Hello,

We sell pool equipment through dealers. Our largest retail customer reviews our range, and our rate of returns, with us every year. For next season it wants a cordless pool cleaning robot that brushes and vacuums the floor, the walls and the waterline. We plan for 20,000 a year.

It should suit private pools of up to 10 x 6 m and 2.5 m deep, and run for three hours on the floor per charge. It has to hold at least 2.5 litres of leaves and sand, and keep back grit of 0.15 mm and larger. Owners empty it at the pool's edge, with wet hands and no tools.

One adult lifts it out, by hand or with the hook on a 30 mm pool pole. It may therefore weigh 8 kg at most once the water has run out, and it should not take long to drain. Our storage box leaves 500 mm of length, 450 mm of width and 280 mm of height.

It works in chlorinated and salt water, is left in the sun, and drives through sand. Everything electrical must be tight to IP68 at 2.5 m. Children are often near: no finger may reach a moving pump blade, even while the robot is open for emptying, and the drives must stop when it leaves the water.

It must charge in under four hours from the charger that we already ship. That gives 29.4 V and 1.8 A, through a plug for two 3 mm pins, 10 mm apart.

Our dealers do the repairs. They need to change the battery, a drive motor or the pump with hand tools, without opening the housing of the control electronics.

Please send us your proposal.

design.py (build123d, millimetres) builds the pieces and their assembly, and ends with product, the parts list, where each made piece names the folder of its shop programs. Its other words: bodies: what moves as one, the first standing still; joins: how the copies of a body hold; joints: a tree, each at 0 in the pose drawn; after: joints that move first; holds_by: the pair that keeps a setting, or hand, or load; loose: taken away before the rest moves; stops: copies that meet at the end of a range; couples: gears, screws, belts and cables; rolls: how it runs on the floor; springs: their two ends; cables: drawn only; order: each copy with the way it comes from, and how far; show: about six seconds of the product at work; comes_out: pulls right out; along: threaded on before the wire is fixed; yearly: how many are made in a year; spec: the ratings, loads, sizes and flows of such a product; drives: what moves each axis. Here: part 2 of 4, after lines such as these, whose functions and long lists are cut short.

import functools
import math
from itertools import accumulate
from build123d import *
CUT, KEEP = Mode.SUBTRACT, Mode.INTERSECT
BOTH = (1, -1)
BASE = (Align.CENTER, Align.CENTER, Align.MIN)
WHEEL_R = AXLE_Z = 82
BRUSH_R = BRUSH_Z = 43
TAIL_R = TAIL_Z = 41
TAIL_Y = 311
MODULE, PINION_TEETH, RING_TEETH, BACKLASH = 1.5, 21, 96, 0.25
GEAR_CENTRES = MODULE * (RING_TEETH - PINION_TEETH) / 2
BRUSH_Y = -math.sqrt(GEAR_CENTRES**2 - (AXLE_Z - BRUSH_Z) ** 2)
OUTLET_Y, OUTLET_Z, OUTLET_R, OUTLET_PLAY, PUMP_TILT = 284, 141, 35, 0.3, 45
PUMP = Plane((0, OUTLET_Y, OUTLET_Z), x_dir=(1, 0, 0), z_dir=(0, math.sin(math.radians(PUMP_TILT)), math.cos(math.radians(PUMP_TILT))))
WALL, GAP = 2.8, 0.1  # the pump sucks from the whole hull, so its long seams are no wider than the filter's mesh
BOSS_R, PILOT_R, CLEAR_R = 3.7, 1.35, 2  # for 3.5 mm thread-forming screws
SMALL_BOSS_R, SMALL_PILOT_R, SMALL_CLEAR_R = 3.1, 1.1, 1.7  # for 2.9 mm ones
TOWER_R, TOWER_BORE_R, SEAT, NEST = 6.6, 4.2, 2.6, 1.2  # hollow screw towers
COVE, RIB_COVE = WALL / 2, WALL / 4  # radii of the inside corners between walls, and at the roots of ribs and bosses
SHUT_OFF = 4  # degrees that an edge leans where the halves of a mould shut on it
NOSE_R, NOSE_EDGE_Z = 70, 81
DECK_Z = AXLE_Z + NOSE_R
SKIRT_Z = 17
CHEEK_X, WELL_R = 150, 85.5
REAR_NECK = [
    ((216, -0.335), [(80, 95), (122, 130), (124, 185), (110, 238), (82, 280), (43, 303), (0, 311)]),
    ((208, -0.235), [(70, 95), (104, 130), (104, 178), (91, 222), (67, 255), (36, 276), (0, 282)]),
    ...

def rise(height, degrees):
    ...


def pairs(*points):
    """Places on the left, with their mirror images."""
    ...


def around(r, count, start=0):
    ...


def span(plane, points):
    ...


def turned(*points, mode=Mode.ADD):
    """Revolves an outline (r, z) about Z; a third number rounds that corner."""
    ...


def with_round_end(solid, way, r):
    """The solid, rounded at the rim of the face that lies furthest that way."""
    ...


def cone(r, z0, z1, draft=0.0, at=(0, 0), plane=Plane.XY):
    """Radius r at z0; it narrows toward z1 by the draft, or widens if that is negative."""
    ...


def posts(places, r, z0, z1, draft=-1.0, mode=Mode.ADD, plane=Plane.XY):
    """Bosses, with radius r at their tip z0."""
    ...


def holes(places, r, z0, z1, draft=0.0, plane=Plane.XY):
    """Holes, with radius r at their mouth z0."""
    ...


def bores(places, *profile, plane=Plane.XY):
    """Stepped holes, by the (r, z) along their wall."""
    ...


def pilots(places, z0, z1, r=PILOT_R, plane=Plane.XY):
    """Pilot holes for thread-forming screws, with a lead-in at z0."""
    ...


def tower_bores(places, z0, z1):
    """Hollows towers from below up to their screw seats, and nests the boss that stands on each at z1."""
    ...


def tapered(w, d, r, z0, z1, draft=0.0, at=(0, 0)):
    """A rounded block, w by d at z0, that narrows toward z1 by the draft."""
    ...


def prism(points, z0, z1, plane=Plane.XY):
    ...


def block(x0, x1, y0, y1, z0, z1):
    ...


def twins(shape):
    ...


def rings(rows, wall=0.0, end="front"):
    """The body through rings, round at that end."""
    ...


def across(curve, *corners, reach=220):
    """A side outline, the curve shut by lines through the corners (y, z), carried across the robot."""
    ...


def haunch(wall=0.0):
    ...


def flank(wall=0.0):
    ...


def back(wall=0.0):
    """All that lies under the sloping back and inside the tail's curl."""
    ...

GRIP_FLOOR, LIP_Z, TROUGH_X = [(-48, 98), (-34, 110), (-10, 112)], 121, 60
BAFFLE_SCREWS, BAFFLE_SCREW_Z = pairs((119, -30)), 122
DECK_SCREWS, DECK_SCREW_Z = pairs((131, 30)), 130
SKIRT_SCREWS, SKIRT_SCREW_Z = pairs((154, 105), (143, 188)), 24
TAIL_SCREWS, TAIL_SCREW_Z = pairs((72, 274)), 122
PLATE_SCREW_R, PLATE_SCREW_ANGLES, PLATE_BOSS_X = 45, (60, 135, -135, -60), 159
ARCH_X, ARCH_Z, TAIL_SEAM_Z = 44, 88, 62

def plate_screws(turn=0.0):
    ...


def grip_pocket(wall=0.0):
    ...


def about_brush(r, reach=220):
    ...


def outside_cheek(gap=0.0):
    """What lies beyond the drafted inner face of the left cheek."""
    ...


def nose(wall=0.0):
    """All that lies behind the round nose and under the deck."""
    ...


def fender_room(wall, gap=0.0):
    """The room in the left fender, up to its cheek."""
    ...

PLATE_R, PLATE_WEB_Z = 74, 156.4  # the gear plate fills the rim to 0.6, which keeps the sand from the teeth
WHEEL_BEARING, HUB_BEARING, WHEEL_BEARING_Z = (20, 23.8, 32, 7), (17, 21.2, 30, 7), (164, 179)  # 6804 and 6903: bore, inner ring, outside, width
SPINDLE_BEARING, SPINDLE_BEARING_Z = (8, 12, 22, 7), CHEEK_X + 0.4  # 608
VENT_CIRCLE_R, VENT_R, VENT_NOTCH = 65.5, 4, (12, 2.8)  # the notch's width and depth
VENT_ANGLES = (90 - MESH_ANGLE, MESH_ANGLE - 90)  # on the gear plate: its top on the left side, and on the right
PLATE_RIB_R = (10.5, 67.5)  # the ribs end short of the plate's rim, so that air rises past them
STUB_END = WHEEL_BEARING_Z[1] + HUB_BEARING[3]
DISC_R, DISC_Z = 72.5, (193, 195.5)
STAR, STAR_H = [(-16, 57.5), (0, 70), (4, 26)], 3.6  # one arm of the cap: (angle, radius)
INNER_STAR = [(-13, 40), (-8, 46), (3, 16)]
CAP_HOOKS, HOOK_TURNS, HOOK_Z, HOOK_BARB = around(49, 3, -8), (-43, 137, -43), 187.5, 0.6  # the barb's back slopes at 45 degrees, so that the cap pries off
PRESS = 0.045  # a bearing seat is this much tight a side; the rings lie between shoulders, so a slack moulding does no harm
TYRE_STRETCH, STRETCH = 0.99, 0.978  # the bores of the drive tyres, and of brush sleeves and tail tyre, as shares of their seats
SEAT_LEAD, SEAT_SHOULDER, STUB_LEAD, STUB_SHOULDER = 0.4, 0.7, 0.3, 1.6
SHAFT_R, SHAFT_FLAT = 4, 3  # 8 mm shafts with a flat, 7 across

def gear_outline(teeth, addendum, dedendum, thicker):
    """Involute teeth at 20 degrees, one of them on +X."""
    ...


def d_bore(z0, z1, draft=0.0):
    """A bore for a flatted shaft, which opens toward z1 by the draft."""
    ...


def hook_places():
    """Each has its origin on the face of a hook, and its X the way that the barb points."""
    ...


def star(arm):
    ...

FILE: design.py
def make_wheel_cap():
    z = DISC_Z[1]
    with BuildPart() as cap:
        with BuildSketch(Plane.XY.offset(z)):
            Polygon(*star(STAR), align=None)
        extrude(amount=1)
        with BuildSketch(Plane.XY.offset(z + 1)):
            Polygon(*star(STAR), align=None)
        extrude(amount=STAR_H - 1, taper=28)
        with BuildSketch(Plane.XY.offset(z + STAR_H)):
            Polygon(*star(INNER_STAR), align=None)
        extrude(amount=0.9, taper=45)
        with BuildSketch(Plane.XY.offset(z)):  # cored from behind
            Polygon(*star(STAR), align=None)
            offset(amount=-3.4, kind=Kind.INTERSECTION)
        extrude(amount=1.6, taper=10, mode=CUT)
        side = [(-1.35, z + 2), (-1.1, HOOK_Z - 2.2), (-0.1, HOOK_Z - 2.2), (HOOK_BARB, HOOK_Z - HOOK_BARB - 0.3), (HOOK_BARB, HOOK_Z - HOOK_BARB), (0, HOOK_Z), (0, z), (1, z), (1, z + 2)]
        hook = prism(side, -3, 3, Plane.XZ) & tapered(8, 5, 0.5, z + 2, HOOK_Z - 3, 0.7)
        add([place * hook for place in hook_places()])
    return cap.part


def vent_notches():
    return [Rot(0, 0, a) * tapered(6, VENT_NOTCH[0], 0.5, CHEEK_X, CHEEK_X + VENT_NOTCH[1], SHUT_OFF, (PLATE_R - 1, 0)) for a in VENT_ANGLES]


def make_gear_plate():
    """It closes the wheel's inner side and carries its stub axle and the pinion's bearing, which lies on +X.."""
    z0, web, floor, r = CHEEK_X, PLATE_WEB_Z, SPINDLE_BEARING_Z + SPINDLE_BEARING[3], PLATE_R
    (inner, outer), stub, tip = WHEEL_BEARING_Z, WHEEL_BEARING[0] / 2, HUB_BEARING[0] / 2
    with BuildPart() as plate:
        turned((r + 0.1, z0), (r, web + 2.6, 2 * COVE), (stub + STUB_SHOULDER + 0.2, web + 2.6, COVE), (stub + STUB_SHOULDER, inner), (stub, inner), (stub, inner + WHEEL_BEARING[3]),
               (stub - STUB_LEAD, outer), (tip, outer), (tip, STUB_END - SEAT_LEAD), (tip - SEAT_LEAD, STUB_END),
               (0, STUB_END), (0, STUB_END - 17), (3.7, STUB_END - 17), (3.9, STUB_END - 3), (tip - 2.6, STUB_END - 3), (tip - 2.5, outer - 2),
               (stub - 2.8, outer - 3.5), (stub - 2.5, web), (r - 2.3, web, RIB_COVE), (r - 2.2, z0))
        posts([(GEAR_CENTRES, 0)], SPINDLE_BEARING[2] / 2 + 2.4, z0, web + 1)
        fillet(plate.edges(Select.NEW), RIB_COVE)
        posts(plate_screws(), BOSS_R + 2.5, PLATE_BOSS_X + 3, web + 1)
        fillet(plate.edges(Select.NEW), RIB_COVE)
        for a in (25, 97, 180, -97, -25):
            with Locations(Rot(0, 0, a)):
                add(tapered(PLATE_RIB_R[1] - PLATE_RIB_R[0], 1.8, 0.5, z0, web + 1, -1, (sum(PLATE_RIB_R) / 2, 0)))
        holes([around(VENT_CIRCLE_R, 1, a)[0] for a in VENT_ANGLES], VENT_R, web - 1, web + 3, 1)
        add(vent_notches(), mode=CUT)
        seat = SPINDLE_BEARING[2] / 2 - PRESS
        bores([(GEAR_CENTRES, 0)], (seat + SEAT_LEAD, z0), (seat, z0 + SEAT_LEAD), (seat, floor), (seat - 1.6, floor), (seat - 1.6, web + 3))
        bores(plate_screws(), (BOSS_R + 0.5, web - 1), (BOSS_R + 0.15, PLATE_BOSS_X), (CLEAR_R, PLATE_BOSS_X), (CLEAR_R, PLATE_BOSS_X + 3))
        pilots([(0, 0)], STUB_END, STUB_END - 15.4, 1.65)
    return plate.part


WASHER = (20, 4.5, 1.2)  # outside, bore, thickness


def make_wheel_washer():
    with BuildPart() as washer:
        Cylinder(WASHER[0] / 2, WASHER[2], align=BASE)
        Cylinder(WASHER[1] / 2, WASHER[2], align=BASE, mode=CUT)
    return washer.part


PINION_Z = (160.6, 168.4)
PINION_GATE = (9.2, 0)  # a stub on the web that the sprue is cut from, clear of the E-clip


def make_pinion():
    z0, z1 = PINION_Z
    with BuildPart() as pinion:
        extrude(Plane.XY.offset(z0) * gear_outline(PINION_TEETH, 1, 1.25, -BACKLASH / 2), z1 - z0, dir=(0, 0, 1))
        turned((6.4, z1), (6.5, z0 + 5.2), (11.6, z0 + 5.2), (11.7, z1), mode=CUT)
        turned((6.4, z0), (6.5, z0 + 2.4), (11.6, z0 + 2.4), (11.7, z0), mode=CUT)
        posts([(0, 0)], 5.6, SPINDLE_BEARING_Z + SPINDLE_BEARING[3], z0 + 1, -2)
        posts([PINION_GATE], 1.2, z1, z0 + 4)
        d_bore(z0 - 5, z1)
    return pinion.part


# The spindle from the brush to the pinion
SPINDLE_Z, SPINDLE_COLLAR_R, SPINDLE_COLLAR_Z = (123, 171), 5.5, (137.8, SPINDLE_BEARING_Z)
CLIP_GROOVE_R, CLIP_GROOVE_W, CHAMFER = 3.5, 0.95, 0.5  # DIN 6799 size 7
SPINDLE_FLATS = [(SPINDLE_Z[0], 134.8), (SPINDLE_BEARING_Z + SPINDLE_BEARING[3] - 0.2, SPINDLE_Z[1])]
SPINDLE_GROOVE_Z = PINION_Z[1] + 0.1


def make_drive_spindle():
    (z0, z1), (c0, c1), r, g = SPINDLE_Z, SPINDLE_COLLAR_Z, SHAFT_R, SPINDLE_GROOVE_Z
    with BuildPart() as spindle:
        turned((0, z0), (r - CHAMFER, z0), (r, z0 + CHAMFER), (r, c0), (SPINDLE_COLLAR_R, c0), (SPINDLE_COLLAR_R, c1), (r, c1), (r, g), (CLIP_GROOVE_R, g),
               (CLIP_GROOVE_R, g + CLIP_GROOVE_W), (r, g + CLIP_GROOVE_W), (r, z1 - CHAMFER), (r - CHAMFER, z1), (0, z1))
        add([block(SHAFT_FLAT + 0.01, r + 1, -r, r, a, b) for a, b in SPINDLE_FLATS], mode=CUT)
    return spindle.part


# ---------------------------------------------------------------- brushes, with the drive motors inside them
SLEEVE_Z, SLEEVE_R, FINS, FIN_R = (8, 139), 34.4, 12, BRUSH_R + 0.3
FIN_T = (1.2, 0.6)  # at root and tip: half a newton bends a fin on the floor, so the tyres keep their load
CORE_Z, CORE_R = (11.5, 137), (32, 30.8)
ROLLER_BEARING, SEAT_RIBS = (45, 50, 58, 7), 18  # 6809
CAN_SEAT_PLAY = 0.05  # a side: the bearing's standing ring slides onto the can
SUPPORT_X, SUPPORT_R, SUPPORT_FACE, CENTRE_SCREW_Z = 4.5, 33, 26.6, 57
CAN_BOLTS, CAN_R, CAN_END = around(27.6, 4, 45), 31.4, 99
CAN_FACE, MOTOR_PILOT = CAN_END + 4, (11, 2)
SPIGOT_R, SPIGOT_Z, CAN_RING = (20.4, 18.7), (10, 17.5), (36, 2.5)  # the O-ring is stretched 4% and squeezed 24%
SCREW_RING, SCREW_SEAT = (3, 1), (2.75, 0.75)  # an O-ring under each motor screw, and the radius and depth of its seat
MOTOR_R, MOTOR_BACK, MOTOR_SCREWS, MOTOR_SHAFT_END = 18, 18, around(14, 4, 45), 121  # 36 mm gearmotor
DUCTS, DUCT_R, DUCT_TOP = (3, 11.6), 2.3, 39
DUCT_MIDDLE, DUCT_COLLAR, PARTITION_Z = sum(DUCTS) / 2, (12, 21), 3.5  # the collar fills the slot that the leads' plugs pass
LEAD_SEAL, LEAD_SEAT_R = (4.4, 7, 7), 3.2  # bore, outside, length
LUG_Y, LUG_Z = 1.5, 30  # the support's rear lug
# An Oldham coupling: the adapter slides one way in the slider, and the slider the other way in the roller core.
ADAPTER, SLIDER, COUPLING_Z, COUPLING_FLOAT, COUPLING_PLAY = (12, 14), (18, 22), (111.5, MOTOR_SHAFT_END), 1, 0.1
SOCKET = (SLIDER[0] + 2 * COUPLING_FLOAT, SLIDER[1] + 2 * COUPLING_PLAY)
CORE_WEB_Z, CORE_HUB_Z = CORE_Z[1] - 3, COUPLING_Z[1] + 0.5


def core_keys(size, share=1):
    return [cone(size, CORE_Z[1] - 22, CORE_Z[1], -1.2, at) for at in around(CORE_R[1] * share + 0.9, 2, 90)]


def make_brush_sleeve():
    z0, z1 = SLEEVE_Z
    root, edge = (t / 2 for t in FIN_T)

    def fin_section(z, tip):
        return Wire.make_polygon([(SLEEVE_R - 0.6, -root, z), (tip, -edge, z), (tip, edge, z), (SLEEVE_R - 0.6, root, z)])

    with BuildPart() as sleeve:
        turned((CORE_R[0], z0), (SLEEVE_R - 0.4, z0), (SLEEVE_R + 0.2, (z0 + z1) / 2), (SLEEVE_R - 0.4, z1), (CORE_R[1] - 2.5, z1), (CORE_R[1] - 2.5, CORE_Z[1]),
               (CORE_R[1] * STRETCH, CORE_Z[1]), (CORE_R[0] * STRETCH, CORE_Z[0] + 1))
        fin = Solid.make_loft([fin_section(z0, FIN_R - 4), fin_section(z0 + 4, FIN_R), fin_section(z1 - 4, FIN_R), fin_section(z1, FIN_R - 4)], ruled=True)
        with PolarLocations(0, FINS):
            add(fin)
        add(core_keys(1.9, STRETCH))
    return sleeve.part


def make_roller_core():
    """It turns the spindle by its flat, and both run as one shaft in the roller's and the spindle's bearing."""
    (z0, z1), seat, (w, d), mouth = CORE_Z, ROLLER_BEARING[2] / 2 - PRESS, SOCKET, COUPLING_Z[0] + 0.3
    floor = z0 + ROLLER_BEARING[3]
    with BuildPart() as core:
        turned((seat + 0.25 + SEAT_LEAD, z0), (CORE_R[0], z0), (CORE_R[1], z1), (0, z1), (0, CORE_WEB_Z),
               (seat - 1.8, CORE_WEB_Z), (seat - SEAT_SHOULDER, floor), (seat + 0.15, floor), (seat + 0.25, z0 + SEAT_LEAD))
        with PolarLocations(0, SEAT_RIBS):  # they grip the bearing, so that the bore can have draft
            add(prism([(seat, floor), (seat, z0 + 1), (seat + 0.4, z0 + 0.3), (seat + 0.4, floor)], -0.8, 0.8, Plane.XZ))
        add(tapered(w + 4, d + 4, 3, mouth, CORE_WEB_Z + 1, -0.6))
        add([tapered(w, d, 1, COUPLING_Z[0], CORE_WEB_Z, 0.6), tapered(w + 1.6, d + 1.6, 1.8, mouth, mouth + 1, 40)], mode=CUT)
        posts([(0, 0)], SHAFT_R + 2.4, CORE_HUB_Z, CORE_WEB_Z + 1, -0.6)
        add([tapered(*size, 0.4, CORE_HUB_Z, CORE_WEB_Z + 1, -0.6) for size in ((w + 2, 1.6), (1.6, d + 2))])
        d_bore(SPINDLE_Z[0] + 6, CORE_HUB_Z, 0.55)
        d_bore(SPINDLE_Z[0] + 6, z1, 0.55)
        holes([(0, 0)], SHAFT_R + 0.03, SPINDLE_FLATS[0][1] - 0.5, z1, -0.55)
        holes([(0, 0)], SHAFT_R + 0.7, z1, z1 - 0.7, 45)
        holes(around(22, 6), 3.5, CORE_WEB_Z - 1, z1)  # drains
        add(core_keys(2), mode=CUT)
    return core.part


def make_drive_adapter():
    """The coupling's hub on the motor shaft.."""
    z0, z1 = COUPLING_Z
    with BuildPart() as adapter:
        add(tapered(*ADAPTER, 1.5, z0, z1, 0.6))
        chamfer(adapter.edges().group_by(Axis.Z)[-1], 0.6)
        posts([(0, 0)], ADAPTER[1] / 2 + 3, z0, z0 - 2, 0.6)
        d_bore(z1, z0 - 2, 0.55)
        holes([(0, 0)], SHAFT_R + 0.6, z0 - 2, z0 - 1.4, 45)
    return adapter.part


def make_coupling_slider():
    z0, z1 = COUPLING_Z
    with BuildPart() as slider:
        add(tapered(*SLIDER, 1.5, z0, z1, 0.6))
        add(tapered(ADAPTER[0] + 2 * COUPLING_PLAY, ADAPTER[1] + 2 * COUPLING_FLOAT, 1, z0, z1, 0.6), mode=CUT)
        chamfer(slider.faces().sort_by(Axis.Z)[-1].outer_wire().edges(), 0.6)
    return slider.part


SEAL = (8, 16, 5)  # bore, outside, width


def make_motor_can():
    """Keeps the gearmotor dry, and carries the roller's bearing.."""
    z0, seat, end, pilot = SUPPORT_X, ROLLER_BEARING[0] / 2 - CAN_SEAT_PLAY, CAN_FACE, MOTOR_PILOT[0] + 0.1
    bore, groove_end = SPIGOT_R[0] + 0.15, SPIGOT_Z[0] + CAN_RING[1] + 0.9
    with BuildPart() as can:
        turned((bore + 1, z0), (CAN_R, z0), (CAN_R, z0 + 2.5), (seat + 1.4, z0 + 2.5), (seat + 1.3, CORE_Z[0]), (seat, CORE_Z[0]), (seat, CORE_Z[0] + ROLLER_BEARING[3]),
               (seat - 0.5, CORE_Z[0] + 8.5), (seat - 1.3, end), (SEAL[1] / 2 + 2.3, end), (SEAL[1] / 2 + 2.2, end + SEAL[2] + 0.5), (SEAL[1] / 2 + 0.4, end + SEAL[2] + 0.5),
               (SEAL[1] / 2, end + SEAL[2]), (SEAL[1] / 2, end), (6.1, end), (6.1, CAN_END + MOTOR_PILOT[1] + 0.2), (pilot, CAN_END + MOTOR_PILOT[1] + 0.2), (pilot, CAN_END),
               (MOTOR_R + 0.2, CAN_END), (SPIGOT_R[1] + 0.3, groove_end), (bore, groove_end), (bore + 0.06, z0 + 2.5))
        holes(CAN_BOLTS, SMALL_CLEAR_R, z0, z0 + 3)
        bores(MOTOR_SCREWS, (SCREW_SEAT[0], end), (SCREW_SEAT[0], end - SCREW_SEAT[1]), (1.6, end - SCREW_SEAT[1]), (1.6, CAN_END))
    return can.part


def duct_collar(grow, low, high):
    """About the brush axis, as the centre support lies."""
    w, d = (size + 2 * grow for size in DUCT_COLLAR)
    return Plane.ZX * tapered(w, d, w / 2 - 0.2, low, high, at=(0, DUCT_MIDDLE))


def motor_rooms(wall):
    """The support's bore from both ends, up to a stepped partition that leaves each can its own duct."""
    (_, tip), r = SPIGOT_Z, SPIGOT_R[1] - 1 - wall
    rooms = []
    for s in BOTH:
        outline = [(-30 * s, s * tip), (-30 * s, s * (PARTITION_Z + wall)), (DUCT_MIDDLE + s * (wall - 0.1), s * (PARTITION_Z + wall)),
                   (DUCT_MIDDLE + s * wall, s * (wall - PARTITION_Z)), (30 * s, s * (wall - PARTITION_Z)), (30 * s, s * tip)]
        room = cone(r, s * tip, -s * tip, 0.6) & prism(outline, -30, 30, Plane.XZ)
        rooms.append(room.fillet(wall, room.edges().filter_by(GeomType.CIRCLE).filter_by(lambda edge: abs(edge.center().Z) < tip - 1)))
    return rooms


def make_centre_support():
    """Its X points to the rear and its Y up, from the brush axis."""
    (r0, r1), (step, tip) = SPIGOT_R, SPIGOT_Z
    front, lug = Plane.ZY, Plane.ZX
    with BuildPart() as support:
        half = [(0, tip), (r1 - 0.8, tip), (r1 - 0.06, tip - 1.5), (r1, step, 0.3), (r0, step), (r0 + 0.09, 1.4, 1), (SUPPORT_R - 2.3, 1.4, 1), (SUPPORT_R - 2.2, SUPPORT_X), (SUPPORT_R - 0.06, SUPPORT_X), (SUPPORT_R, 0)]
        turned(*half, *((r, -z, *corner) for r, z, *corner in half[-2::-1]))
        for s in BOTH:
            posts(CAN_BOLTS, 3.6, s * SUPPORT_X, 0)
        add([cone(LEAD_SEAT_R + 1.2, 10, DUCT_TOP, at=(0, x), plane=lug) for x in DUCTS])
        add(duct_collar(0, DUCT_TOP - 1.6, BAFFLE_R + BAFFLE_T))
        add(duct_collar(-1.4, DUCT_TOP, BAFFLE_R + BAFFLE_T), mode=CUT)
        add(cone(BOSS_R, SUPPORT_FACE + 1, 13, at=(0, CENTRE_SCREW_Z - BRUSH_Z), plane=front))
        add(block(SUPPORT_R - 5, LUG_Y - BRUSH_Y + 4, LUG_Z - BRUSH_Z - 3, LUG_Z - BRUSH_Z, -SUPPORT_X + 0.3, SUPPORT_X - 0.3))
        add([block(-50, -SUPPORT_FACE, 4, 40, -10, 10), *motor_rooms(1)], mode=CUT)
        holes(CAN_BOLTS, SMALL_CLEAR_R, -SUPPORT_X, SUPPORT_X)
        bores([(0, x) for x in DUCTS], (LEAD_SEAT_R + 0.3, DUCT_TOP), (LEAD_SEAT_R, DUCT_TOP - 0.4), (LEAD_SEAT_R, DUCT_TOP - LEAD_SEAL[2]), (DUCT_R, DUCT_TOP - LEAD_SEAL[2]), (DUCT_R, 7), plane=lug)
        holes([(0, LUG_Y - BRUSH_Y)], CLEAR_R, LUG_Z - BRUSH_Z, LUG_Z - BRUSH_Z - 3, plane=lug)
        pilots([(0, CENTRE_SCREW_Z - BRUSH_Z)], SUPPORT_FACE, SUPPORT_FACE - 10.8, plane=front)
    return support.part


BAFFLE_R, BAFFLE_T, FRONT_WALL_Z, TONGUE_T, NOSE_FLOAT_Z = 48, 2.4, 47, 2.8, 88
TONGUE_Y, BAFFLE_FRONT_Y, BAFFLE_FOOT_Z = BRUSH_Y - SUPPORT_FACE, WALL + GAP - NOSE_R, FRONT_WALL_Z + GAP
TROUGH_DRAINS = pairs((20, -61), (48, -61))


def make_brush_baffle():
    """The arch over the brushes, which shuts them off from the hull; its tongue holds the centre support."""
    rear = BRUSH_Y + BAFFLE_R + 1.8
    with BuildPart() as inside:
        add([nose(WALL + GAP), *twins(fender_room(WALL, GAP))])
    with BuildPart() as baffle:
        add(about_brush(BAFFLE_R + BAFFLE_T))
        add(prism([(-80, 70), (-20, 70), (-20, BAFFLE_FOOT_Z), (rear, BAFFLE_FOOT_Z), (rear, 120), (-80, 120)], -CHEEK_X, CHEEK_X, Plane.YZ), mode=KEEP)
        add(inside.part, mode=KEEP)
        add(twins(outside_cheek(GAP)), mode=CUT)
        posts(BAFFLE_SCREWS, TOWER_R, BAFFLE_SCREW_Z + NEST, 85)
        fillet(baffle.edges(Select.NEW), RIB_COVE)
        add(about_brush(BAFFLE_R), mode=CUT)
        top = NOSE_EDGE_Z - GAP
        add(Solid.make_loft([Wire.make_polygon([(x, TONGUE_Y, z), (-x, TONGUE_Y, z), (-x, TONGUE_Y - t, z), (x, TONGUE_Y - t, z)])
                             for x, t, z in ((SUPPORT_X - 0.3, TONGUE_T, CENTRE_SCREW_Z - 8), (SUPPORT_X + 0.1, TONGUE_T + 0.5, top))], ruled=True))
        add(prism([(TONGUE_Y - 0.5, top - 7), (TONGUE_Y + 12, top + 8.5), (BAFFLE_FRONT_Y, top + 4), (BAFFLE_FRONT_Y, top), (TONGUE_Y - 0.5, top)], -2, 2, Plane.YZ))
        tower_bores(BAFFLE_SCREWS, 84, BAFFLE_SCREW_Z)
        add(on_axis(1, BRUSH_Y, BRUSH_Z) * duct_collar(GAP, SUPPORT_R, 60), mode=CUT)
        holes(TROUGH_DRAINS, 2.5, 80, 95)
        holes([(0, CENTRE_SCREW_Z)], CLEAR_R, -TONGUE_Y, TONGUE_T + 1 - TONGUE_Y, plane=Plane.XZ)
    return baffle.part


def lead_tunnel():
    return tapered(46, 84, 4, NOSE_FLOAT_Z - 5, GRIP_FLOOR[1][1], SHUT_OFF, (0, -22))


def make_nose_float():
    """Closed-cell foam that fills the nose round the grip, on the baffle's towers.."""
    with BuildPart() as foam:
        add(tapered(2 * CHEEK_X - 10, 67, 6, NOSE_FLOAT_Z, 160, 1.5, (0, -28.5)))
        add(nose(WALL + 0.4), mode=KEEP)
        add([about_brush(BAFFLE_R + BAFFLE_T), grip_pocket(WALL + 0.5), lead_tunnel(), tapered(2 * TROUGH_X + 28, 80, 3, AXLE_Z, 140, -1, (0, -78))], mode=CUT)
        holes(BAFFLE_SCREWS, TOWER_R + 0.7, NOSE_FLOAT_Z, 160, 0.8)
    return foam.part


# ---------------------------------------------------------------- tail roller, about its own middle
TAIL_X, TAIL_RIBS, TAIL_HUB_R = 36, 26, (34, 33.2)
TAIL_PIN_X, TAIL_PIN_HEAD = (-ARCH_X - 2.5, ARCH_X + 5.5), (6, 2.5)


def make_tail_hub():
    (r0, r1), w, end = TAIL_HUB_R, TAIL_X - 1, ARCH_X - 0.7
    with BuildPart() as hub:
        turned((r0 + 1.6, -w - 2), (r0 + 1.6, -w), (r0, -w), (r1, w), (r1 - 2, w), (r1 - 2.5, 1.3), (7.4, 1.3), (6.9, end), (SHAFT_R + 0.55, end), (SHAFT_R + 0.15, 0),
               (SHAFT_R + 0.55, -end), (6.9, -end), (7.4, -1.3), (r1 - 2.5, -1.3), (r0 - 2.4, -w - 2))
        for s in BOTH:
            with PolarLocations(0, 6):
                add(tapered(25.5, 1.2, 0.4, s * (w - 1), 0, -0.6, (19.5, 0)))
        holes(around(20, 6, 30), 4, -2, 2)
    return hub.part

def make_tail_tyre():
    (r0, r1), w = TAIL_HUB_R, TAIL_X - 1

    def barrel(r):
        with BuildSketch(Plane.XZ) as outline:
            with BuildLine():
                ThreePointArc((r - 2.2, -w), (r, 0), (r - 2.2, w))
                Polyline((r - 2.2, w), (r1 * STRETCH, w), (r0 * STRETCH, -w), (r - 2.2, -w))
            make_face()
        return outline.sketch

    with BuildPart() as ribs:
        with BuildSketch():
            with PolarLocations(TAIL_R - 2.5, TAIL_RIBS):
                Trapezoid(5.6, 6, 78, rotation=-90)
        extrude(amount=w, both=True)
        revolve(barrel(TAIL_R), Axis.Z, mode=KEEP)
    with BuildPart() as tyre:
        revolve(barrel(TAIL_R - 2.4), Axis.Z)
        add(ribs.part)
    return tyre.part


TAIL_GROOVE_X = ARCH_X + 2.9


def make_tail_pin():
    (z0, z1), (head_r, head_h), r, g = TAIL_PIN_X, TAIL_PIN_HEAD, SHAFT_R, TAIL_GROOVE_X
    with BuildPart() as pin:
        turned((0, z0 - head_h), (head_r - 0.5, z0 - head_h), (head_r, z0 - head_h + 0.5), (head_r, z0), (r, z0), (r, g), (CLIP_GROOVE_R, g), (CLIP_GROOVE_R, g + CLIP_GROOVE_W),
               (r, g + CLIP_GROOVE_W), (r, z1 - CHAMFER), (r - CHAMFER, z1), (0, z1))
    return pin.part


# ---------------------------------------------------------------- pump, along its own axis from the outlet inward; only the grille shows
GRILLE_Z, GRILLE_RINGS, SPOKES, SPOKE_TURN = (-8, 0.5), (7.5, 19.5), 5, 90
DUCT_BORE_R, GUIDE_Z, STATOR_Z, HUB_R = 32.5, (-56, GRILLE_Z[0]), (-28, -14), 11
GUARD_RINGS, GUARD_BARS, GUARD_BAR_H = (16, 21.5, 27), 30, 16  # they leave gaps of under 5, so that no finger reaches the impeller from either side
IMPELLER_Z, BLADES, BLADE_WRAP = (-45.5, -34), 4, 80  # a pitch of 43: 15 m3/h against 6 kPa at 2850 rpm and 50 W
PUMP_MOTOR_R, PUMP_MOTOR_Z, PUMP_JOINT_Z, PUMP_LEAD_Z = 26, (-128, -68), -92, -98  # 52 mm motor
PUMP_BACK_Z = PUMP_MOTOR_Z[0] - 1.6  # an O-ring between here and the motor takes up the play
PUMP_COVE = 1  # in the corners of the motor's seat, which the motor's rounded edges clear
PUMP_POSTS = [(x, s * y) for x, y in pairs((21, 33.5)) for s in BOTH]
PUMP_FEET, PUMP_FOOT_Z = pairs((33.5, 187), (33.5, 213)), 58  # in the robot's frame


def make_outlet_grille():
    z0, z1 = GRILLE_Z
    with BuildPart() as grille:
        turned((OUTLET_R - 2.3, z0), (OUTLET_R + 0.05, z0), (OUTLET_R - 0.13, z1 + 10), (OUTLET_R - 2.1, z1 + 10))
        add(PUMP.location.inverse() * rings(REAR_NECK, 0, "rear") + cone(OUTLET_R + 1, z0, z1), mode=KEEP)  # at its top the rim rises with the neck
        r = GRILLE_RINGS[1]
        turned((r - 2.2, z0 + 2), (r, z0 + 2), (r - 0.15, z1), (r - 2.05, z1))
        r = GRILLE_RINGS[0]
        turned((SMALL_CLEAR_R, STATOR_Z[1]), (r - 0.2, STATOR_Z[1]), (r, z0 + 2), (r - 0.15, z1), (r - 2, z1), (r - 2.3, STATOR_Z[1] + 2.4), (SMALL_CLEAR_R, STATOR_Z[1] + 2.4))
        with PolarLocations(0, SPOKES, SPOKE_TURN):
            add(tapered(OUTLET_R - r + 0.4, 2.2, 0.4, z0 + 2, z1, 1, ((OUTLET_R + r) / 2 - 1.2, 0)))
    return grille.part


def make_flow_guide():
    (z0, z1), r = GUIDE_Z, DUCT_BORE_R
    with BuildPart() as guide:
        turned((r + 2, z0), (r + 3.8, z0), (r + 3.8, z0 + 3), (r + 2.8, z0 + 4), (r + 2.3, z1), (r - 0.3, z1), (r - 0.4, STATOR_Z[1]), (r + 0.1, z0 + 5), (r + 0.6, z0 + 2))
        turned((0, STATOR_Z[1]), (HUB_R + 0.2, STATOR_Z[1]), (HUB_R, STATOR_Z[0]), (HUB_R - 2, STATOR_Z[0]), (HUB_R - 2.2, STATOR_Z[1] - 2.4), (3.3, STATOR_Z[1] - 2.4), (3.1, STATOR_Z[1] - 9.5), (0, STATOR_Z[1] - 9.5))
        with PolarLocations(0, SPOKES, SPOKE_TURN):  # vanes that take the swirl out
            add(tapered(r - HUB_R + 2.4, 1.6, 0.4, *STATOR_Z, -1, ((r + HUB_R) / 2, 0)))
        for ring_r in GUARD_RINGS:
            turned((ring_r - 0.6, STATOR_Z[1]), (ring_r + 0.6, STATOR_Z[1]), (ring_r + 0.5, STATOR_Z[1] - 7), (ring_r - 0.5, STATOR_Z[1] - 7))
        with PolarLocations(0, GUARD_BARS):
            add(tapered(2.9, 2.6, 0.9, z0 + 2.8, z0 - GUARD_BAR_H, 0.6, (r + 1.8, 0)))
        posts(PUMP_POSTS, 4.8, z0, z0 + 3, 1)
        holes(PUMP_POSTS, CLEAR_R, z0, z0 + 3)
        pilots([(0, 0)], STATOR_Z[1], STATOR_Z[1] - 8, SMALL_PILOT_R)
    return guide.part


def twisted(points):
    """A section that winds up the impeller like its blades, between the planes where a blade begins and ends.
    They are left-handed, so the impeller runs the way that tightens its screw."""
    (z0, z1), reach = IMPELLER_Z, DUCT_BORE_R + 60
    twist = BLADE_WRAP * (z1 - z0) / (z1 - z0 - 2)
    start = Face(Wire.make_polygon(span(Plane.XY.offset(z0), points))).rotate(Axis.Z, (BLADE_WRAP - twist) / 2)
    wound = Solid.extrude_linear_with_rotation(start, (0, 0, z0), (0, 0, z1 - z0), twist)
    return (wound & prism([(0, 0), (reach, 0), *around(reach, 1, BLADE_WRAP)], z0 - 1, z1 + 1)).mirror(Plane.XZ)


def under_blade():
    """What lies under a blade, with a leaning step under its upper edge."""
    angles, low, high = (0, 32, 64, 96), IMPELLER_Z[0], IMPELLER_Z[1] - 1
    step = prism([(0, high), (0, low), (-rise(high - low, SHUT_OFF), low)], HUB_R - 1.5, 70, Plane.YZ).rotate(Axis.Z, -BLADE_WRAP)
    return twisted([around(75, 1, a)[0] for a in angles] + [around(HUB_R - 1.5, 1, a)[0] for a in angles[::-1]]) + step


def make_impeller():
    z0, z1 = IMPELLER_Z
    with BuildPart() as impeller:
        with PolarLocations(0, BLADES):
            add(twisted([(HUB_R - 2, -1.8), (DUCT_BORE_R + 1, -4.6), (DUCT_BORE_R + 1, 4.6), (HUB_R - 2, 1.8)]) & cone(DUCT_BORE_R - 1, z0 - 1, z1 + 1))
            add(under_blade() & cone(HUB_R + 0.05, z0 - 1, z1 + 1, -0.7))  # under a blade the hub is drafted downward
        turned((0, z0), (6.3, z0), (6.5, z1 - 2.5), (HUB_R - 2.2, z1 - 2.5), (HUB_R - 2, z0), (HUB_R, z0), (HUB_R - 0.2, z1), (0, z1))
        d_bore(z1 - 2.5, z0, 0.55)
        holes([(0, 0)], SMALL_CLEAR_R, z1 - 3, z1)
    return impeller.part


def pump_flange(z0, z1):
    with BuildSketch(Plane.XY.offset(z0)) as outline:
        Circle(PUMP_MOTOR_R + 2)
        for x, y in PUMP_POSTS[:2]:
            SlotCenterToCenter(2 * math.hypot(x, y), 9.6, rotation=math.degrees(math.atan2(y, x)))
    extrude(outline.sketch, z1 - z0)


def make_pump_front_cover():
    r, face, z = PUMP_MOTOR_R, PUMP_MOTOR_Z[1], PUMP_JOINT_Z
    with BuildPart() as cover:
        pump_flange(z, z + 3)
        turned((0, z), (r + 2.8, z), (r + 2.4, face + 2.6, 3 * PUMP_COVE), (0, face + 2.6))
        fillet(cover.edges(Select.NEW).group_by(Axis.Z)[-1], COVE)
        posts(PUMP_POSTS, BOSS_R - 0.1, GUIDE_Z[0], z + 2, -0.6)
        fillet(cover.edges(Select.NEW), RIB_COVE)
        turned((0, z), (r + 0.9, z), (r + 0.35, z + 1), (r + 0.1, face, PUMP_COVE), (9, face), (9, face + 3), (0, face + 3), mode=CUT)
        pilots(PUMP_POSTS, GUIDE_Z[0], GUIDE_Z[0] - 16.5)
        pilots(PUMP_POSTS, z, z + 16.5)
    return cover.part


def lead_slot():
    """It keys the motor by its lead's boss."""
    r, z, mouth, ends = 5.2, PUMP_LEAD_Z, rise(12, SHUT_OFF), (PUMP_MOTOR_R - 2, 60)
    return cone(r, *ends, at=(0, z), plane=Plane.XZ) + prism([(-r, z), (r, z), (r + mouth, z + 12), (-r - mouth, z + 12)], *ends, Plane.XZ)


def pump_seat(y, lift):
    """A place over the pump's posts, as (y, z) in the pump's own frame."""
    return tuple(PUMP.to_local_coords(Vector(0, y, PUMP_FOOT_Z + lift)))[1:]


def over_pump_feet(lift):
    """What lies between the level feet and the covers' joint."""
    (_, front), (_, rear) = PUMP_FEET[0], PUMP_FEET[-1]
    a, b = pump_seat(front - 4.5 + lift, lift), pump_seat(rear + 4.5 + lift, lift)
    return [a, b, (b[0] + rise(PUMP_JOINT_Z - b[1], SHUT_OFF), PUMP_JOINT_Z), (a[0] - rise(PUMP_JOINT_Z - a[1], SHUT_OFF), PUMP_JOINT_Z)]


def make_pump_rear_cover():
    r, end, z = PUMP_MOTOR_R, PUMP_BACK_Z, PUMP_JOINT_Z
    with BuildPart() as cover:
        pump_flange(z - 3, z)
        turned((0, z), (r + 2.8, z), (r + 2.3, end - 2.6, 2 * PUMP_COVE), (0, end - 2.6))
        fillet(cover.edges(Select.NEW).group_by(Axis.Z)[0], COVE)
        add(prism(over_pump_feet(0)[:2] + over_pump_feet(3)[1::-1], -PUMP_FEET[0][0] - 4, PUMP_FEET[0][0] + 4, Plane.YZ))  # level feet
        add(prism(over_pump_feet(1.5), -40, 40, Plane.YZ) & cone(r + 2.85, z, end, -0.6))  # pads over the feet, drafted the other way
        for x, y in PUMP_FEET:
            slot_y, slot_z = pump_seat(y, 1.5)
            add(tapered(2 * CLEAR_R, 5, 1.9, slot_z - 6, slot_z + 6, at=(x, slot_y)), mode=CUT)
        turned((0, z), (r + 0.9, z), (r + 0.45, z - 1), (r + 0.1, end, PUMP_COVE), (16, end), (16, end - 3), (0, end - 3), mode=CUT)
        holes(PUMP_POSTS, CLEAR_R, z - 3, z)
        add(lead_slot(), mode=CUT)
    return cover.part


# ---------------------------------------------------------------- floor and what stands on it
FLOOR_Z, FLOOR_Y = (12, 14.8), 7.6
FLOOR_EDGE = [(179, 56), (178, 115), (172, 160), (157, 205), (136, 240), (112, 264), (93, 286)]
INLET, INLET_Y, SPOUT_Z = (136, 22), 45, 30
BASKET_Z = (22, 146)
DEFLECTOR_Y, DEFLECTOR_SCREWS = 62, [(x, 70) for x in (-70, 0, 70)]
DRAINS, DRAIN_SIZE, DRAIN_HOLES = pairs((58, 110)), (58, 54), pairs((18, -21))
DRAIN_SCREWS = [(x + dx, y + dy) for x, y in DRAINS for dx, dy in DRAIN_HOLES]
SWITCH_AT, SWITCH_SCREWS, SWITCH_BUTTON_R = (0, 115), [(0, 96), (0, 134)], 8  # it is pressed from under the robot
SENSOR_AT, SENSOR_SCREWS = (134, 150), [(134, 134), (134, 166)]
BOXES, BOX_FEET, BOX_FOOT_Z = pairs((71, 206)), [(0, 26), (0, -26)], 18
PORT_SCREWS, PORT_SEAT_Z = [(33, 296), (33, 308)], 98
FLAP_T, FLAP_CORNER, FLAP_HOLE, DEFLECTOR_T, PINCH = 1.5, 4, 5.2, 2.5, 0.3  # their screws seat on collars, and pinch the rubber this much
LEAD_LANES, LEAD_CLIP_Y, LEAD_Z = (107, 113), (70, 118), FLOOR_Z[1] + 3.5
SIDE_FLOATS, SIDE_FLOAT, FLOAT_PEGS, PEG_H = pairs((129, 74)), (22, 66, 107), [(0, -20), (0, 20)], 16
TRIM_FLOAT_AT, TRIM_FLOAT = (-128, 146), (24, 74)
FLOOR_GATE = (0, 150, FLOOR_Z[0] - DEFLECTOR_T + PINCH)  # a pip that the sprue is cut from
BOX_SCREWS = [(x, y + dy) for x, y in BOXES for _, dy in BOX_FEET]
FLOOR_TOWERS = [(DECK_SCREWS, DECK_SCREW_Z), (SKIRT_SCREWS, SKIRT_SCREW_Z), (TAIL_SCREWS, TAIL_SCREW_Z), (BOX_SCREWS, BOX_FOOT_Z)]


def tray(inset, z):
    edge = span(Plane.XY.offset(z), [(x - inset, y + inset * (k == 0) - inset * (k > 3) * 0.6) for k, (x, y) in enumerate(FLOOR_EDGE)])
    side = CHEEK_X - 0.5 - inset
    left = [Vector(side, FLOOR_Y, z), Vector(side, edge[0].Y, z), edge[0]]
    half = [Edge.make_line(left[0], left[1]), Edge.make_line(left[1], left[2]), Edge.make_spline(edge)]
    return Wire([*half, *(e.mirror(Plane.YZ) for e in half), *(Edge.make_line(p, (-p.X, p.Y, z)) for p in (left[0], edge[-1]))])


def wheel_arch(wall=0.0):
    """The box round the tail roller, open below and behind."""
    r = ARCH_Z - TAIL_Z + wall
    arc = Edge.make_three_point_arc(*span(Plane.YZ, [(TAIL_Y - r, TAIL_Z), (TAIL_Y - r * math.sqrt(0.5), TAIL_Z + r * math.sqrt(0.5)), (TAIL_Y, TAIL_Z + r)]))
    with BuildPart() as arch:
        add(across(arc, (350, TAIL_Z + r), (350, 0), (TAIL_Y - r - 0.8, 0)))
        half = lambda z: ARCH_X - 0.2 + wall + (TAIL_Z - z) * rise(1, 0.7)
        add(prism([(half(0), 0), (half(100), 100), (-half(100), 100), (-half(0), 0)], -360, -250, Plane.XZ), mode=KEEP)
        fillet(arch.edges().filter_by(lambda edge: abs(edge.center().X) > 1 and edge.center().Y < 345 and edge.center().Z > 1), COVE + wall)
    return arch.part


def wall_parting(z):
    """Where the mould parts, on the ends of the floor's front wall."""
    return FLOOR_Y + 0.1 + rise(FRONT_WALL_Z - z, SHUT_OFF)


def before_floor():
    """What lies in front of the floor's drafted front wall, whose ends are bevelled back to the parting."""
    def bevel(z):
        x, y = CHEEK_X - 2.3 - GAP - rise(z, 0.5), wall_parting(z)
        return Wire.make_polygon([(x - y, 0, z), (x, y, z), (220, y, z), (220, 0, z)])
    front = prism([(-40, 0), (FLOOR_Y + 0.6, 0), (FLOOR_Y + 0.1, FRONT_WALL_Z), (-40, FRONT_WALL_Z)], -220, 220, Plane.YZ)
    return [front, *twins(Solid.make_loft([bevel(0), bevel(FRONT_WALL_Z)], ruled=True))]


def spout(grow=0.0, top=SPOUT_Z):
    """The outside of the inlet's spout."""
    return tapered(INLET[0] + 4.4 + 2 * grow, INLET[1] + 4.4 + 2 * grow, 8.2 + grow, top, FLOOR_Z[1] - 1, -3, (0, INLET_Y))


def make_floor():
    z0, z1 = FLOOR_Z
    with BuildPart() as room:
        add(back(WALL) & block(-150, 150, 200, 345, 0, TAIL_SEAM_Z + 2))
        add(wheel_arch(2.6), mode=CUT)
        fillet(room.edges(Select.NEW).filter_by(lambda edge: edge.center().Z < TAIL_Z), COVE)
    with BuildPart() as tail:
        add(back())
        add(room.part, mode=CUT)
        add(block(-150, 150, 272, 345, 0, TAIL_SEAM_Z - GAP) + block(-50, 50, 255, 272, z1 - 1, SKIRT_Z), mode=KEEP)
        add(flank(WALL + GAP), mode=KEEP)
    with BuildPart() as arch:
        add(wheel_arch(2.6))
        add(back(1), mode=KEEP)
        add(block(-60, 60, 300, 360, TAIL_SEAM_Z - GAP, 100) - back(WALL + GAP), mode=CUT)
    with BuildPart() as wall:
        with BuildSketch(Plane.YZ) as section:
            Polygon((FLOOR_Y, z1 - 1), (FLOOR_Y + 6, z1 - 1), (FLOOR_Y + 6, z1), (FLOOR_Y + 3.2, z1), (FLOOR_Y + 2.3, FRONT_WALL_Z), (FLOOR_Y, FRONT_WALL_Z), align=None)
            fillet(section.vertices().sort_by_distance((FLOOR_Y + 3.2, z1, 0))[0], COVE)
        extrude(amount=CHEEK_X, both=True)
        add(twins(outside_cheek(GAP)), mode=CUT)
    with BuildPart() as floor:
        add(Solid.make_loft([tray(2.5, z0), tray(0, SKIRT_Z)], ruled=True))
        add(back(), mode=KEEP)
        add(Solid.make_loft([tray(5, z1), tray(3, SKIRT_Z + 0.2)], ruled=True) & block(-200, 200, 0, 272, 0, 30), mode=CUT)
        add([tail.part, arch.part, wall.part])
        add(before_floor(), mode=CUT)
        add([cone(BOSS_R, LUG_Z, FRONT_WALL_Z, -0.7, (0, LUG_Y)), tapered(3, 5, 0.5, LUG_Z, FRONT_WALL_Z, -0.7, (0, FLOOR_Y - 1))])
        add(spout())
        fillet(floor.edges(Select.NEW), COVE)
        for places, z in FLOOR_TOWERS:
            posts(places, TOWER_R, z + NEST, z0 + (2.5 if places is TAIL_SCREWS else 1))
            if places is not TAIL_SCREWS:
                fillet(floor.edges(Select.NEW), RIB_COVE)
        posts(DEFLECTOR_SCREWS + DRAIN_SCREWS + SWITCH_SCREWS + SENSOR_SCREWS, SMALL_BOSS_R, BASKET_Z[0], z1 - 1)
        fillet(floor.edges(Select.NEW), RIB_COVE)
        posts(PUMP_FEET, BOSS_R, PUMP_FOOT_Z, z1 - 1, -0.7)
        fillet(floor.edges(Select.NEW), RIB_COVE)
        posts(PORT_SCREWS, SMALL_BOSS_R, PORT_SEAT_Z, 80)
        posts([(x, y + dy) for x, y in [*SIDE_FLOATS, TRIM_FLOAT_AT] for _, dy in FLOAT_PEGS], 2.3, z1 + PEG_H, z1 - 1)
        add([tapered(1.2, 8, 0.4, z1 + 9, z1 - 1, -0.6, (x, y)) for x in (LEAD_LANES[0] - 3, LEAD_LANES[0] + 3, LEAD_LANES[1] + 3) for y in LEAD_CLIP_Y])  # they keep the motors' leads off the basket
        for places, t in ((DEFLECTOR_SCREWS, DEFLECTOR_T), (DRAIN_SCREWS, FLAP_T)):
            posts(places, FLAP_HOLE / 2 - 0.1, z0 - t + PINCH, z0 + 1)
            pilots(places, z0 - t + PINCH, BASKET_Z[0] - 1.2, SMALL_PILOT_R)
        posts([FLOOR_GATE[:2]], 2.7, FLOOR_GATE[2], z0 + 1, -10)
        add(wheel_arch(), mode=CUT)
        add(tapered(*INLET, 6, SPOUT_Z, z0, -3, (0, INLET_Y)), mode=CUT)
        add([tapered(9, 34, 3, z0, z1, at=(x + dx, y + 5)) for x, y in DRAINS for dx in (-18, -6, 6, 18)], mode=CUT)
        for places, z in FLOOR_TOWERS:
            tower_bores(places, z0 - 1, z)
        holes([SWITCH_AT], SWITCH_BUTTON_R + 3, z0, z1, 35)
        pilots(SWITCH_SCREWS + SENSOR_SCREWS, BASKET_Z[0], z1 - 0.6, SMALL_PILOT_R)
        pilots(PUMP_FEET, PUMP_FOOT_Z, PUMP_FOOT_Z - 13)
        holes(PUMP_FEET, 2.2, z0, PUMP_FOOT_Z - 15.5, 0.7)
        pilots(PORT_SCREWS, PORT_SEAT_Z, PORT_SEAT_Z - 7.6, SMALL_PILOT_R)
        pilots([(0, LUG_Y)], LUG_Z, FRONT_WALL_Z - 2)
        holes([(TAIL_Y, TAIL_Z)], SHAFT_R + 0.05, -55, 55, plane=Plane.YZ)
    return floor.part


def make_side_float():
    """Closed-cell foam on two pegs. With the other floats it leaves the robot 0.35 kg of weight under water, a quarter of it on the front axle, so that jet and brushes lift the nose onto a wall."""
    w, d, high = SIDE_FLOAT
    with BuildPart() as foam:
        add(tapered(w, d, 5, 0, high, 0.6))
        holes(FLOAT_PEGS, 2.25, 0, PEG_H + 1, 1)
    return foam.part


def make_trim_float():
    """Under the right haunch: it offsets the battery, so that both tyres bear alike."""
    with BuildPart() as foam:
        add(tapered(*TRIM_FLOAT, 5, FLOOR_Z[1], DECK_Z, 0.6, TRIM_FLOAT_AT))
        add(haunch(WALL + 1), mode=KEEP)
        holes([(TRIM_FLOAT_AT[0], TRIM_FLOAT_AT[1] + dy) for _, dy in FLOAT_PEGS], 2.25, FLOOR_Z[1], FLOOR_Z[1] + PEG_H + 1, 1)
    return foam.part


def make_deflector():
    """A soft blade behind the inlet, which draws the water along the pool's floor."""
    y, z = DEFLECTOR_Y, FLOOR_Z[0]
    with BuildPart() as blade:
        add(tapered(170, 13, 1, z, z - DEFLECTOR_T, 2, (0, y + 6.5)))
        add(tapered(169, 2.4, 0.6, z - 2, z - 9, 3, (0, y + 1.5)))
        holes(DEFLECTOR_SCREWS, FLAP_HOLE / 2, z, z - DEFLECTOR_T)
    return blade.part


def make_drain_flap():
    with BuildPart() as flap:
        with BuildSketch():
            RectangleRounded(*DRAIN_SIZE, FLAP_CORNER)
            with Locations(*DRAIN_HOLES):
                Circle(FLAP_HOLE / 2, mode=CUT)
        extrude(amount=FLAP_T)
    return flap.part


# ---------------------------------------------------------------- filter basket
BASKET_TOP, BASKET_Y, BASKET_CORNER, BASKET_DRAFT, BASKET_WALL = (197, 140), 85, 16, 2, 2
CHIMNEY_Z, FLAP_SCREWS = 42, [(x, INLET_Y + 18) for x in (-50, 0, 50)]
BACKFLOW_SIZE, BACKFLOW_Y = (146, 40), 4
WINDOW_Z = [(32, 80), (85, 132)]
WINDOWS = {"long": (4, 40, 36), "short": (3, 34.5, 30.5)}  # count, pitch, width
MESH_T, MESH_CORNER, MESH_Z, MESH_W = 0.3, 3, (27, 135), {"long": 163, "short": 106}
EAR_W, EAR_T, EAR_Z = 22, 1.5, 169  # a thumb pushes each ear off the cover's barb with about 3 N, at a strain of 1%
LATCH_Z, LATCH_W, LATCH_BARB = 159, 12, 0.8


def basket_body(inset=0.0, z0=BASKET_Z[0], z1=BASKET_Z[1]):
    grow = rise(z1 - BASKET_Z[1], BASKET_DRAFT) * math.copysign(1, z1 - BASKET_Z[1]) - inset
    return tapered(BASKET_TOP[0] + 2 * grow, BASKET_TOP[1] + 2 * grow, BASKET_CORNER + grow, z1, z0, BASKET_DRAFT, (0, BASKET_Y))


def basket_side(k):
    """The inner face of side k, from the front round to the left: X along it, Y up it from the rim, Z into the basket."""
    reach = BASKET_TOP[1 - k % 2] / 2 - BASKET_WALL
    return Pos(0, BASKET_Y, BASKET_Z[1]) * Rot(0, 0, 90 * k) * Pos(0, -reach, 0) * Rot(0, 0, 180) * Rot(90 - BASKET_DRAFT, 0, 0)


def switch_dome(wall=0.0):
    return tapered(34 + 2 * wall, 52 + 2 * wall, 6 + wall, BASKET_Z[0] - 1, 34 + wall, 4, SWITCH_AT)


def chimney(wall=0.0):
    """Round the inlet. Its taper closes on the floor's spout, and its ledge stands on the spout's rim."""
    return spout(wall + GAP, SPOUT_Z + wall) + tapered(INLET[0] + 2 * wall, INLET[1] + 2 * wall, 6 + wall, CHIMNEY_Z, SPOUT_Z - 1, -1.5, (0, INLET_Y))


def ear():
    """On a side of the basket: a springy tab over the rim, with a window for the cover's barb."""
    top, catch = EAR_Z - BASKET_Z[1], LATCH_Z - BASKET_Z[1]
    with BuildSketch() as outline:
        Polygon((-EAR_W / 2, -1), (EAR_W / 2, -1), (EAR_W / 2 - 1, top), (1 - EAR_W / 2, top), align=None)
        fillet(outline.vertices().group_by(Axis.Y)[-1], 4)
        with Locations((0, catch - 2.4)):
            RectangleRounded(LATCH_W + 2, 5, 0.6, mode=CUT)
    return Solid.extrude(outline.sketch.face(), (0, 0, -EAR_T))


def make_basket():
    z0, z1 = BASKET_Z
    with BuildPart() as room:
        add(basket_body(BASKET_WALL, z0 + BASKET_WALL))
        add([chimney(BASKET_WALL), switch_dome(BASKET_WALL)], mode=CUT)
        posts(FLAP_SCREWS, SMALL_BOSS_R, CHIMNEY_Z, z0, mode=CUT)
    with BuildPart() as basket:
        add(basket_body())
        add([room.part, switch_dome(), chimney()], mode=CUT)
        for k in range(4):
            count, pitch, width = WINDOWS["short" if k % 2 else "long"]
            add([basket_side(k) * tapered(width, b - a, 2.5, 0.5, -3, -4, ((i - (count - 1) / 2) * pitch, (a + b) / 2 - z1)) for i in range(count) for a, b in WINDOW_Z], mode=CUT)
        add([side * ear() for side in (basket_side(1), basket_side(3))])
        posts(FLAP_SCREWS, FLAP_HOLE / 2 - 0.1, CHIMNEY_Z + FLAP_T - PINCH, CHIMNEY_Z - 1)
        pilots(FLAP_SCREWS, CHIMNEY_Z + FLAP_T - PINCH, z0 + BASKET_WALL + 2, SMALL_PILOT_R)
    return basket.part


def make_mesh(side="long"):
    with BuildPart() as mesh:
        with BuildSketch():
            RectangleRounded(MESH_W[side], MESH_Z[1] - MESH_Z[0], MESH_CORNER)
        extrude(amount=MESH_T)
    return mesh.part


def make_backflow_flap():
    with BuildPart() as flap:
        with BuildSketch():
            with Locations((0, BACKFLOW_Y)):
                RectangleRounded(*BACKFLOW_SIZE, 2 * FLAP_CORNER)
            with Locations(*((x, y - INLET_Y) for x, y in FLAP_SCREWS)):
                Circle(FLAP_HOLE / 2, mode=CUT)
        extrude(amount=FLAP_T)
    return flap.part


HANDLE_Z, HANDLE_W, HANDLE_D, FINGER_ROOM = 178, 160, 28, (130, 21)  # the hood bears on the handle
COVER_WINDOWS = [(x, BASKET_Y + y) for x in (-60, -20, 20, 60) for y in (-34, 34)]  # over a third long mesh; the air leaves by them too
# The basket's rim stands in a groove between the cover's lip and its skirts, which keeps the joint shut when dirt blinds the mesh.
COVER_GROOVE_H, COVER_SKIRT_T, COVER_PLAY = 10, 1.6, 0.3
COVER_SKIRTS = (160, 104)  # their lengths: they leave the corners free, which pass close by the rear cover


def handle(wall=0.0):
    """A hollow ridge across the cover, or the room inside it."""
    z = BASKET_Z[1]
    return tapered(HANDLE_W - 2 * wall, HANDLE_D - 2 * wall, 9 - wall, z, HANDLE_Z - wall, 9, (0, BASKET_Y))


def latch_sides(top):
    """What lies between the leaning sides of the cover's barbs, up to top."""
    half = [(LATCH_W / 2 + rise(LATCH_Z - z, SHUT_OFF) * math.copysign(1, LATCH_Z - z), z) for z in (BASKET_Z[1] - 2, top)]
    return prism([(BASKET_Y + y, z) for y, z in half] + [(BASKET_Y - y, z) for y, z in half[::-1]], -150, 150, Plane.YZ)


def make_basket_cover():
    z, top, ear_x = BASKET_Z[1], BASKET_Z[1] + 2.2, BASKET_TOP[0] / 2 - BASKET_WALL
    catch, low, middle = LATCH_Z - z, z - COVER_GROOVE_H, (0, BASKET_Y)
    w, d = (size + 2 * COVER_PLAY for size in BASKET_TOP)
    skirts = [(COVER_SKIRTS[0], d + 2 * COVER_SKIRT_T), (w + 2 * COVER_SKIRT_T, COVER_SKIRTS[1])]
    barb = [(-1, GAP), (catch - 3.5, GAP), (catch - 0.6, -LATCH_BARB), (catch, -LATCH_BARB), (catch, 2), (-1, 2.9)]
    with BuildPart() as cover:
        add([tapered(*size, 0.5, z, low, 0.6, middle) for size in skirts])
        add([tapered(*size, 0.5, z, low, -0.6, middle) for size in ((w, d), (2 * w, EAR_W + 1))], mode=CUT)
        add([tapered(*BASKET_TOP, BASKET_CORNER, z, top, 2, middle), *(tapered(*size, 0.5, z, top, 2, middle) for size in skirts)])
        add(twins(block(ear_x - GAP, w, BASKET_Y - EAR_W / 2 - 0.5, BASKET_Y + EAR_W / 2 + 0.5, z, top)), mode=CUT)
        add([basket_body(BASKET_WALL + GAP, low, z + 1), handle()])
        add([side * prism(barb, -LATCH_W, LATCH_W, Plane.YZ) & latch_sides(LATCH_Z + 1) for side in (basket_side(1), basket_side(3))])
        add(twins(tapered(ear_x - HANDLE_W / 2 + 3, 1.6, 0.4, z + 1, LATCH_Z - 1, 0.6, ((ear_x + HANDLE_W / 2) / 2 - 2.2, BASKET_Y))))  # they brace the barbs
        add([tapered(BASKET_TOP[0] - 8.4, BASKET_TOP[1] - 8.4, BASKET_CORNER - 4, low, z, 1, middle), handle(2.2)], mode=CUT)
        add(tapered(FINGER_ROOM[0], 2 * HANDLE_D, 1, top, top + FINGER_ROOM[1], at=(0, BASKET_Y)), mode=CUT)
        add([tapered(36, 32, 2.5, z, top, -2, at) for at in COVER_WINDOWS], mode=CUT)
    return cover.part


# ---------------------------------------------------------------- control box and battery case, about the middle of their rims
BOX_ROOM, BOX_CORNER, BOX_WALL, BOX_RIM, BOX_LEG = (56, 80), 11, 2.4, 6, 11
BOX_COVE = BOX_WALL / 2
CONTROL_DEPTH, BATTERY_DEPTH = 58, 76
CONTROL_Z, BATTERY_Z = (BOX_FOOT_Z + BOX_LEG + BOX_WALL + depth for depth in (CONTROL_DEPTH, BATTERY_DEPTH))
SIDE_EARS, END_EARS, EAR_END, COVER_T = pairs((36, 14), (36, -14)), [(0, 48), (0, -48)], 3.6, 3.5
COVER_SCREWS = pairs((30.2, 42.2), (30.2, -42.2)) + SIDE_EARS + END_EARS  # 30 apart, so that the cover can't bow off its gasket
GASKET, GROOVE = (1.75, 4.45), (0.95, 5.25)  # their edges, outside the room
GASKET_T, GROOVE_DEPTH = 3, 2.28  # squeezed 0.72; still 0.37 with thin sheet in a deep groove
BOARD, BOARD_CORNER, BOARD_T, BOARD_HOLES = (52, 76), 9, 1.6, [(x, s * y) for x, y in pairs((20.5, 31)) for s in BOTH]
MAIN_BOARD_Z, STANDOFF_H, STANDOFF_STUD = 6 - CONTROL_DEPTH, 15, 6
DRIVER_BOARD_Z = MAIN_BOARD_Z + BOARD_T + STANDOFF_H
BOARD_NOTCH, LINK_X = (3, 26), 16  # in the driver board's edge, for the flat link to the main board
# Every lead is plugged in from outside, so that both boxes are shut and leak-tested on the bench. Thread of each panel socket, and its place;
# the front row is reached through the basket's well.
SOCKETS = {"dial": (8, (-18, -28)), "right motor": (8, (0, -28)), "left motor": (8, (18, -28)), "switch": (12, (-15, -1)), "pump": (12, (15, -1)),
           "port": (8, (-18, 28)), "battery": (12, (0, 28)), "sensor": (8, (18, 28))}
HEADERS = {"dial": (-21, -18), "right motor": (-8, -33), "left motor": (8, -33), "switch": (-19, -1), "pump": (7, -1), "port": (-11, 32), "battery": (0, 31), "sensor": (11, 33)}  # on the driver board
PACK_SOCKET, RELIEF_VALVE = (12, (16.5, -28.5)), (12, (-15, 27))  # the socket hangs into the eighth cell's place, 2 clear of the others
SOCKET_FLAT, SOCKET_H, SOCKET_NUT_H, PLUG_Z = 0.75, 13, 2.5, 7  # from the cover's underside
SOCKET_RING = (1.5, 1.1)  # cord, and depth of its groove
CELL_R, CELL_H, CELL_EDGE = 10.7, 72, 1  # 21700 cells with their straps and sleeve
CELLS = [(CELL_R * (s + (-1) ** row / 2), CELL_R * math.sqrt(3) * (row - 1.5)) for row in range(4) for s in BOTH][1:]  # the eighth place takes the protection board


def box_ring(grow, z0, z1, draft=0.0):
    return tapered(BOX_ROOM[0] + 2 * grow, BOX_ROOM[1] + 2 * grow, BOX_CORNER + grow, z0, z1, draft)


def box_plate(z0, z1):
    inset = 6 - EAR_END
    ears = [tapered(12, 8, 2, z0, z1, 1, (x - math.copysign(inset, x), y)) for x, y in SIDE_EARS] + [tapered(8, 12, 2, z0, z1, 1, (x, y - math.copysign(inset, y))) for x, y in END_EARS]
    return tapered(BOX_ROOM[0] + 2 * BOX_RIM, BOX_ROOM[1] + 2 * BOX_RIM, 3.6, z0, z1, 1) + ears


def tub(depth):
    bottom = -depth - BOX_WALL
    shell = with_round_end(box_ring(BOX_WALL, 0, bottom, 0.7), (0, 0, -1), BOX_COVE + BOX_WALL * 0.75) + box_plate(0, -4.4)
    add(shell.fillet(BOX_COVE, shell.faces().filter_by(Plane.XY).sort_by(Axis.Z)[1].inner_wires()[0].edges()))
    posts(COVER_SCREWS, SMALL_BOSS_R, -12.5, -3)
    posts(BOX_FEET, BOSS_R, bottom - BOX_LEG, bottom + 1)
    for _, y in BOX_FEET:
        add(tapered(40, 1.6, 0.5, bottom - BOX_LEG + NEST + 0.3, bottom + 1, -1, (0, y)))
    add([with_round_end(box_ring(0, 0, -depth, 0.7), (0, 0, -1), BOX_COVE), box_ring(GROOVE[1], 0, -GROOVE_DEPTH) - box_ring(GROOVE[0], 0, -GROOVE_DEPTH)], mode=CUT)
    pilots(COVER_SCREWS, 0, -10.5, SMALL_PILOT_R)
    pilots(BOX_FEET, bottom - BOX_LEG, bottom)


def make_control_box():
    with BuildPart() as box:
        tub(CONTROL_DEPTH)
        posts(BOARD_HOLES, 3.6, MAIN_BOARD_Z, -CONTROL_DEPTH - 1)
        holes(BOARD_HOLES, 2, MAIN_BOARD_Z, -CONTROL_DEPTH)  # for brass inserts
    return box.part


def make_battery_case():
    with BuildPart() as case:
        tub(BATTERY_DEPTH)
    return case.part


def flatted(d, z0, z1, play=0.0, at=(0, 0)):
    """A socket's thread with the flat that keeps it from turning, or the hole for it."""
    return cone(d / 2 + play, z0, z1, -6 * play, at) - block(at[0] + d / 2 - SOCKET_FLAT + play, at[0] + d, at[1] - d, at[1] + d, z0, z1)


def box_cover(sockets):
    add(box_plate(0, COVER_T))
    add(box_ring(-0.3, 1, -2.5, 2) - tapered(BOX_ROOM[0] - 3.8, BOX_ROOM[1] - 3.8, BOX_CORNER - 1.9, -2.5, 1, 2))
    add([flatted(d, 0, COVER_T, 0.1, at) for d, at in sockets], mode=CUT)
    holes(COVER_SCREWS, SMALL_CLEAR_R, 0, COVER_T, -1)


def make_control_cover():
    with BuildPart() as cover:
        box_cover(SOCKETS.values())
    return cover.part


def make_battery_cover():
    with BuildPart() as cover:
        box_cover([PACK_SOCKET, RELIEF_VALVE])
    return cover.part
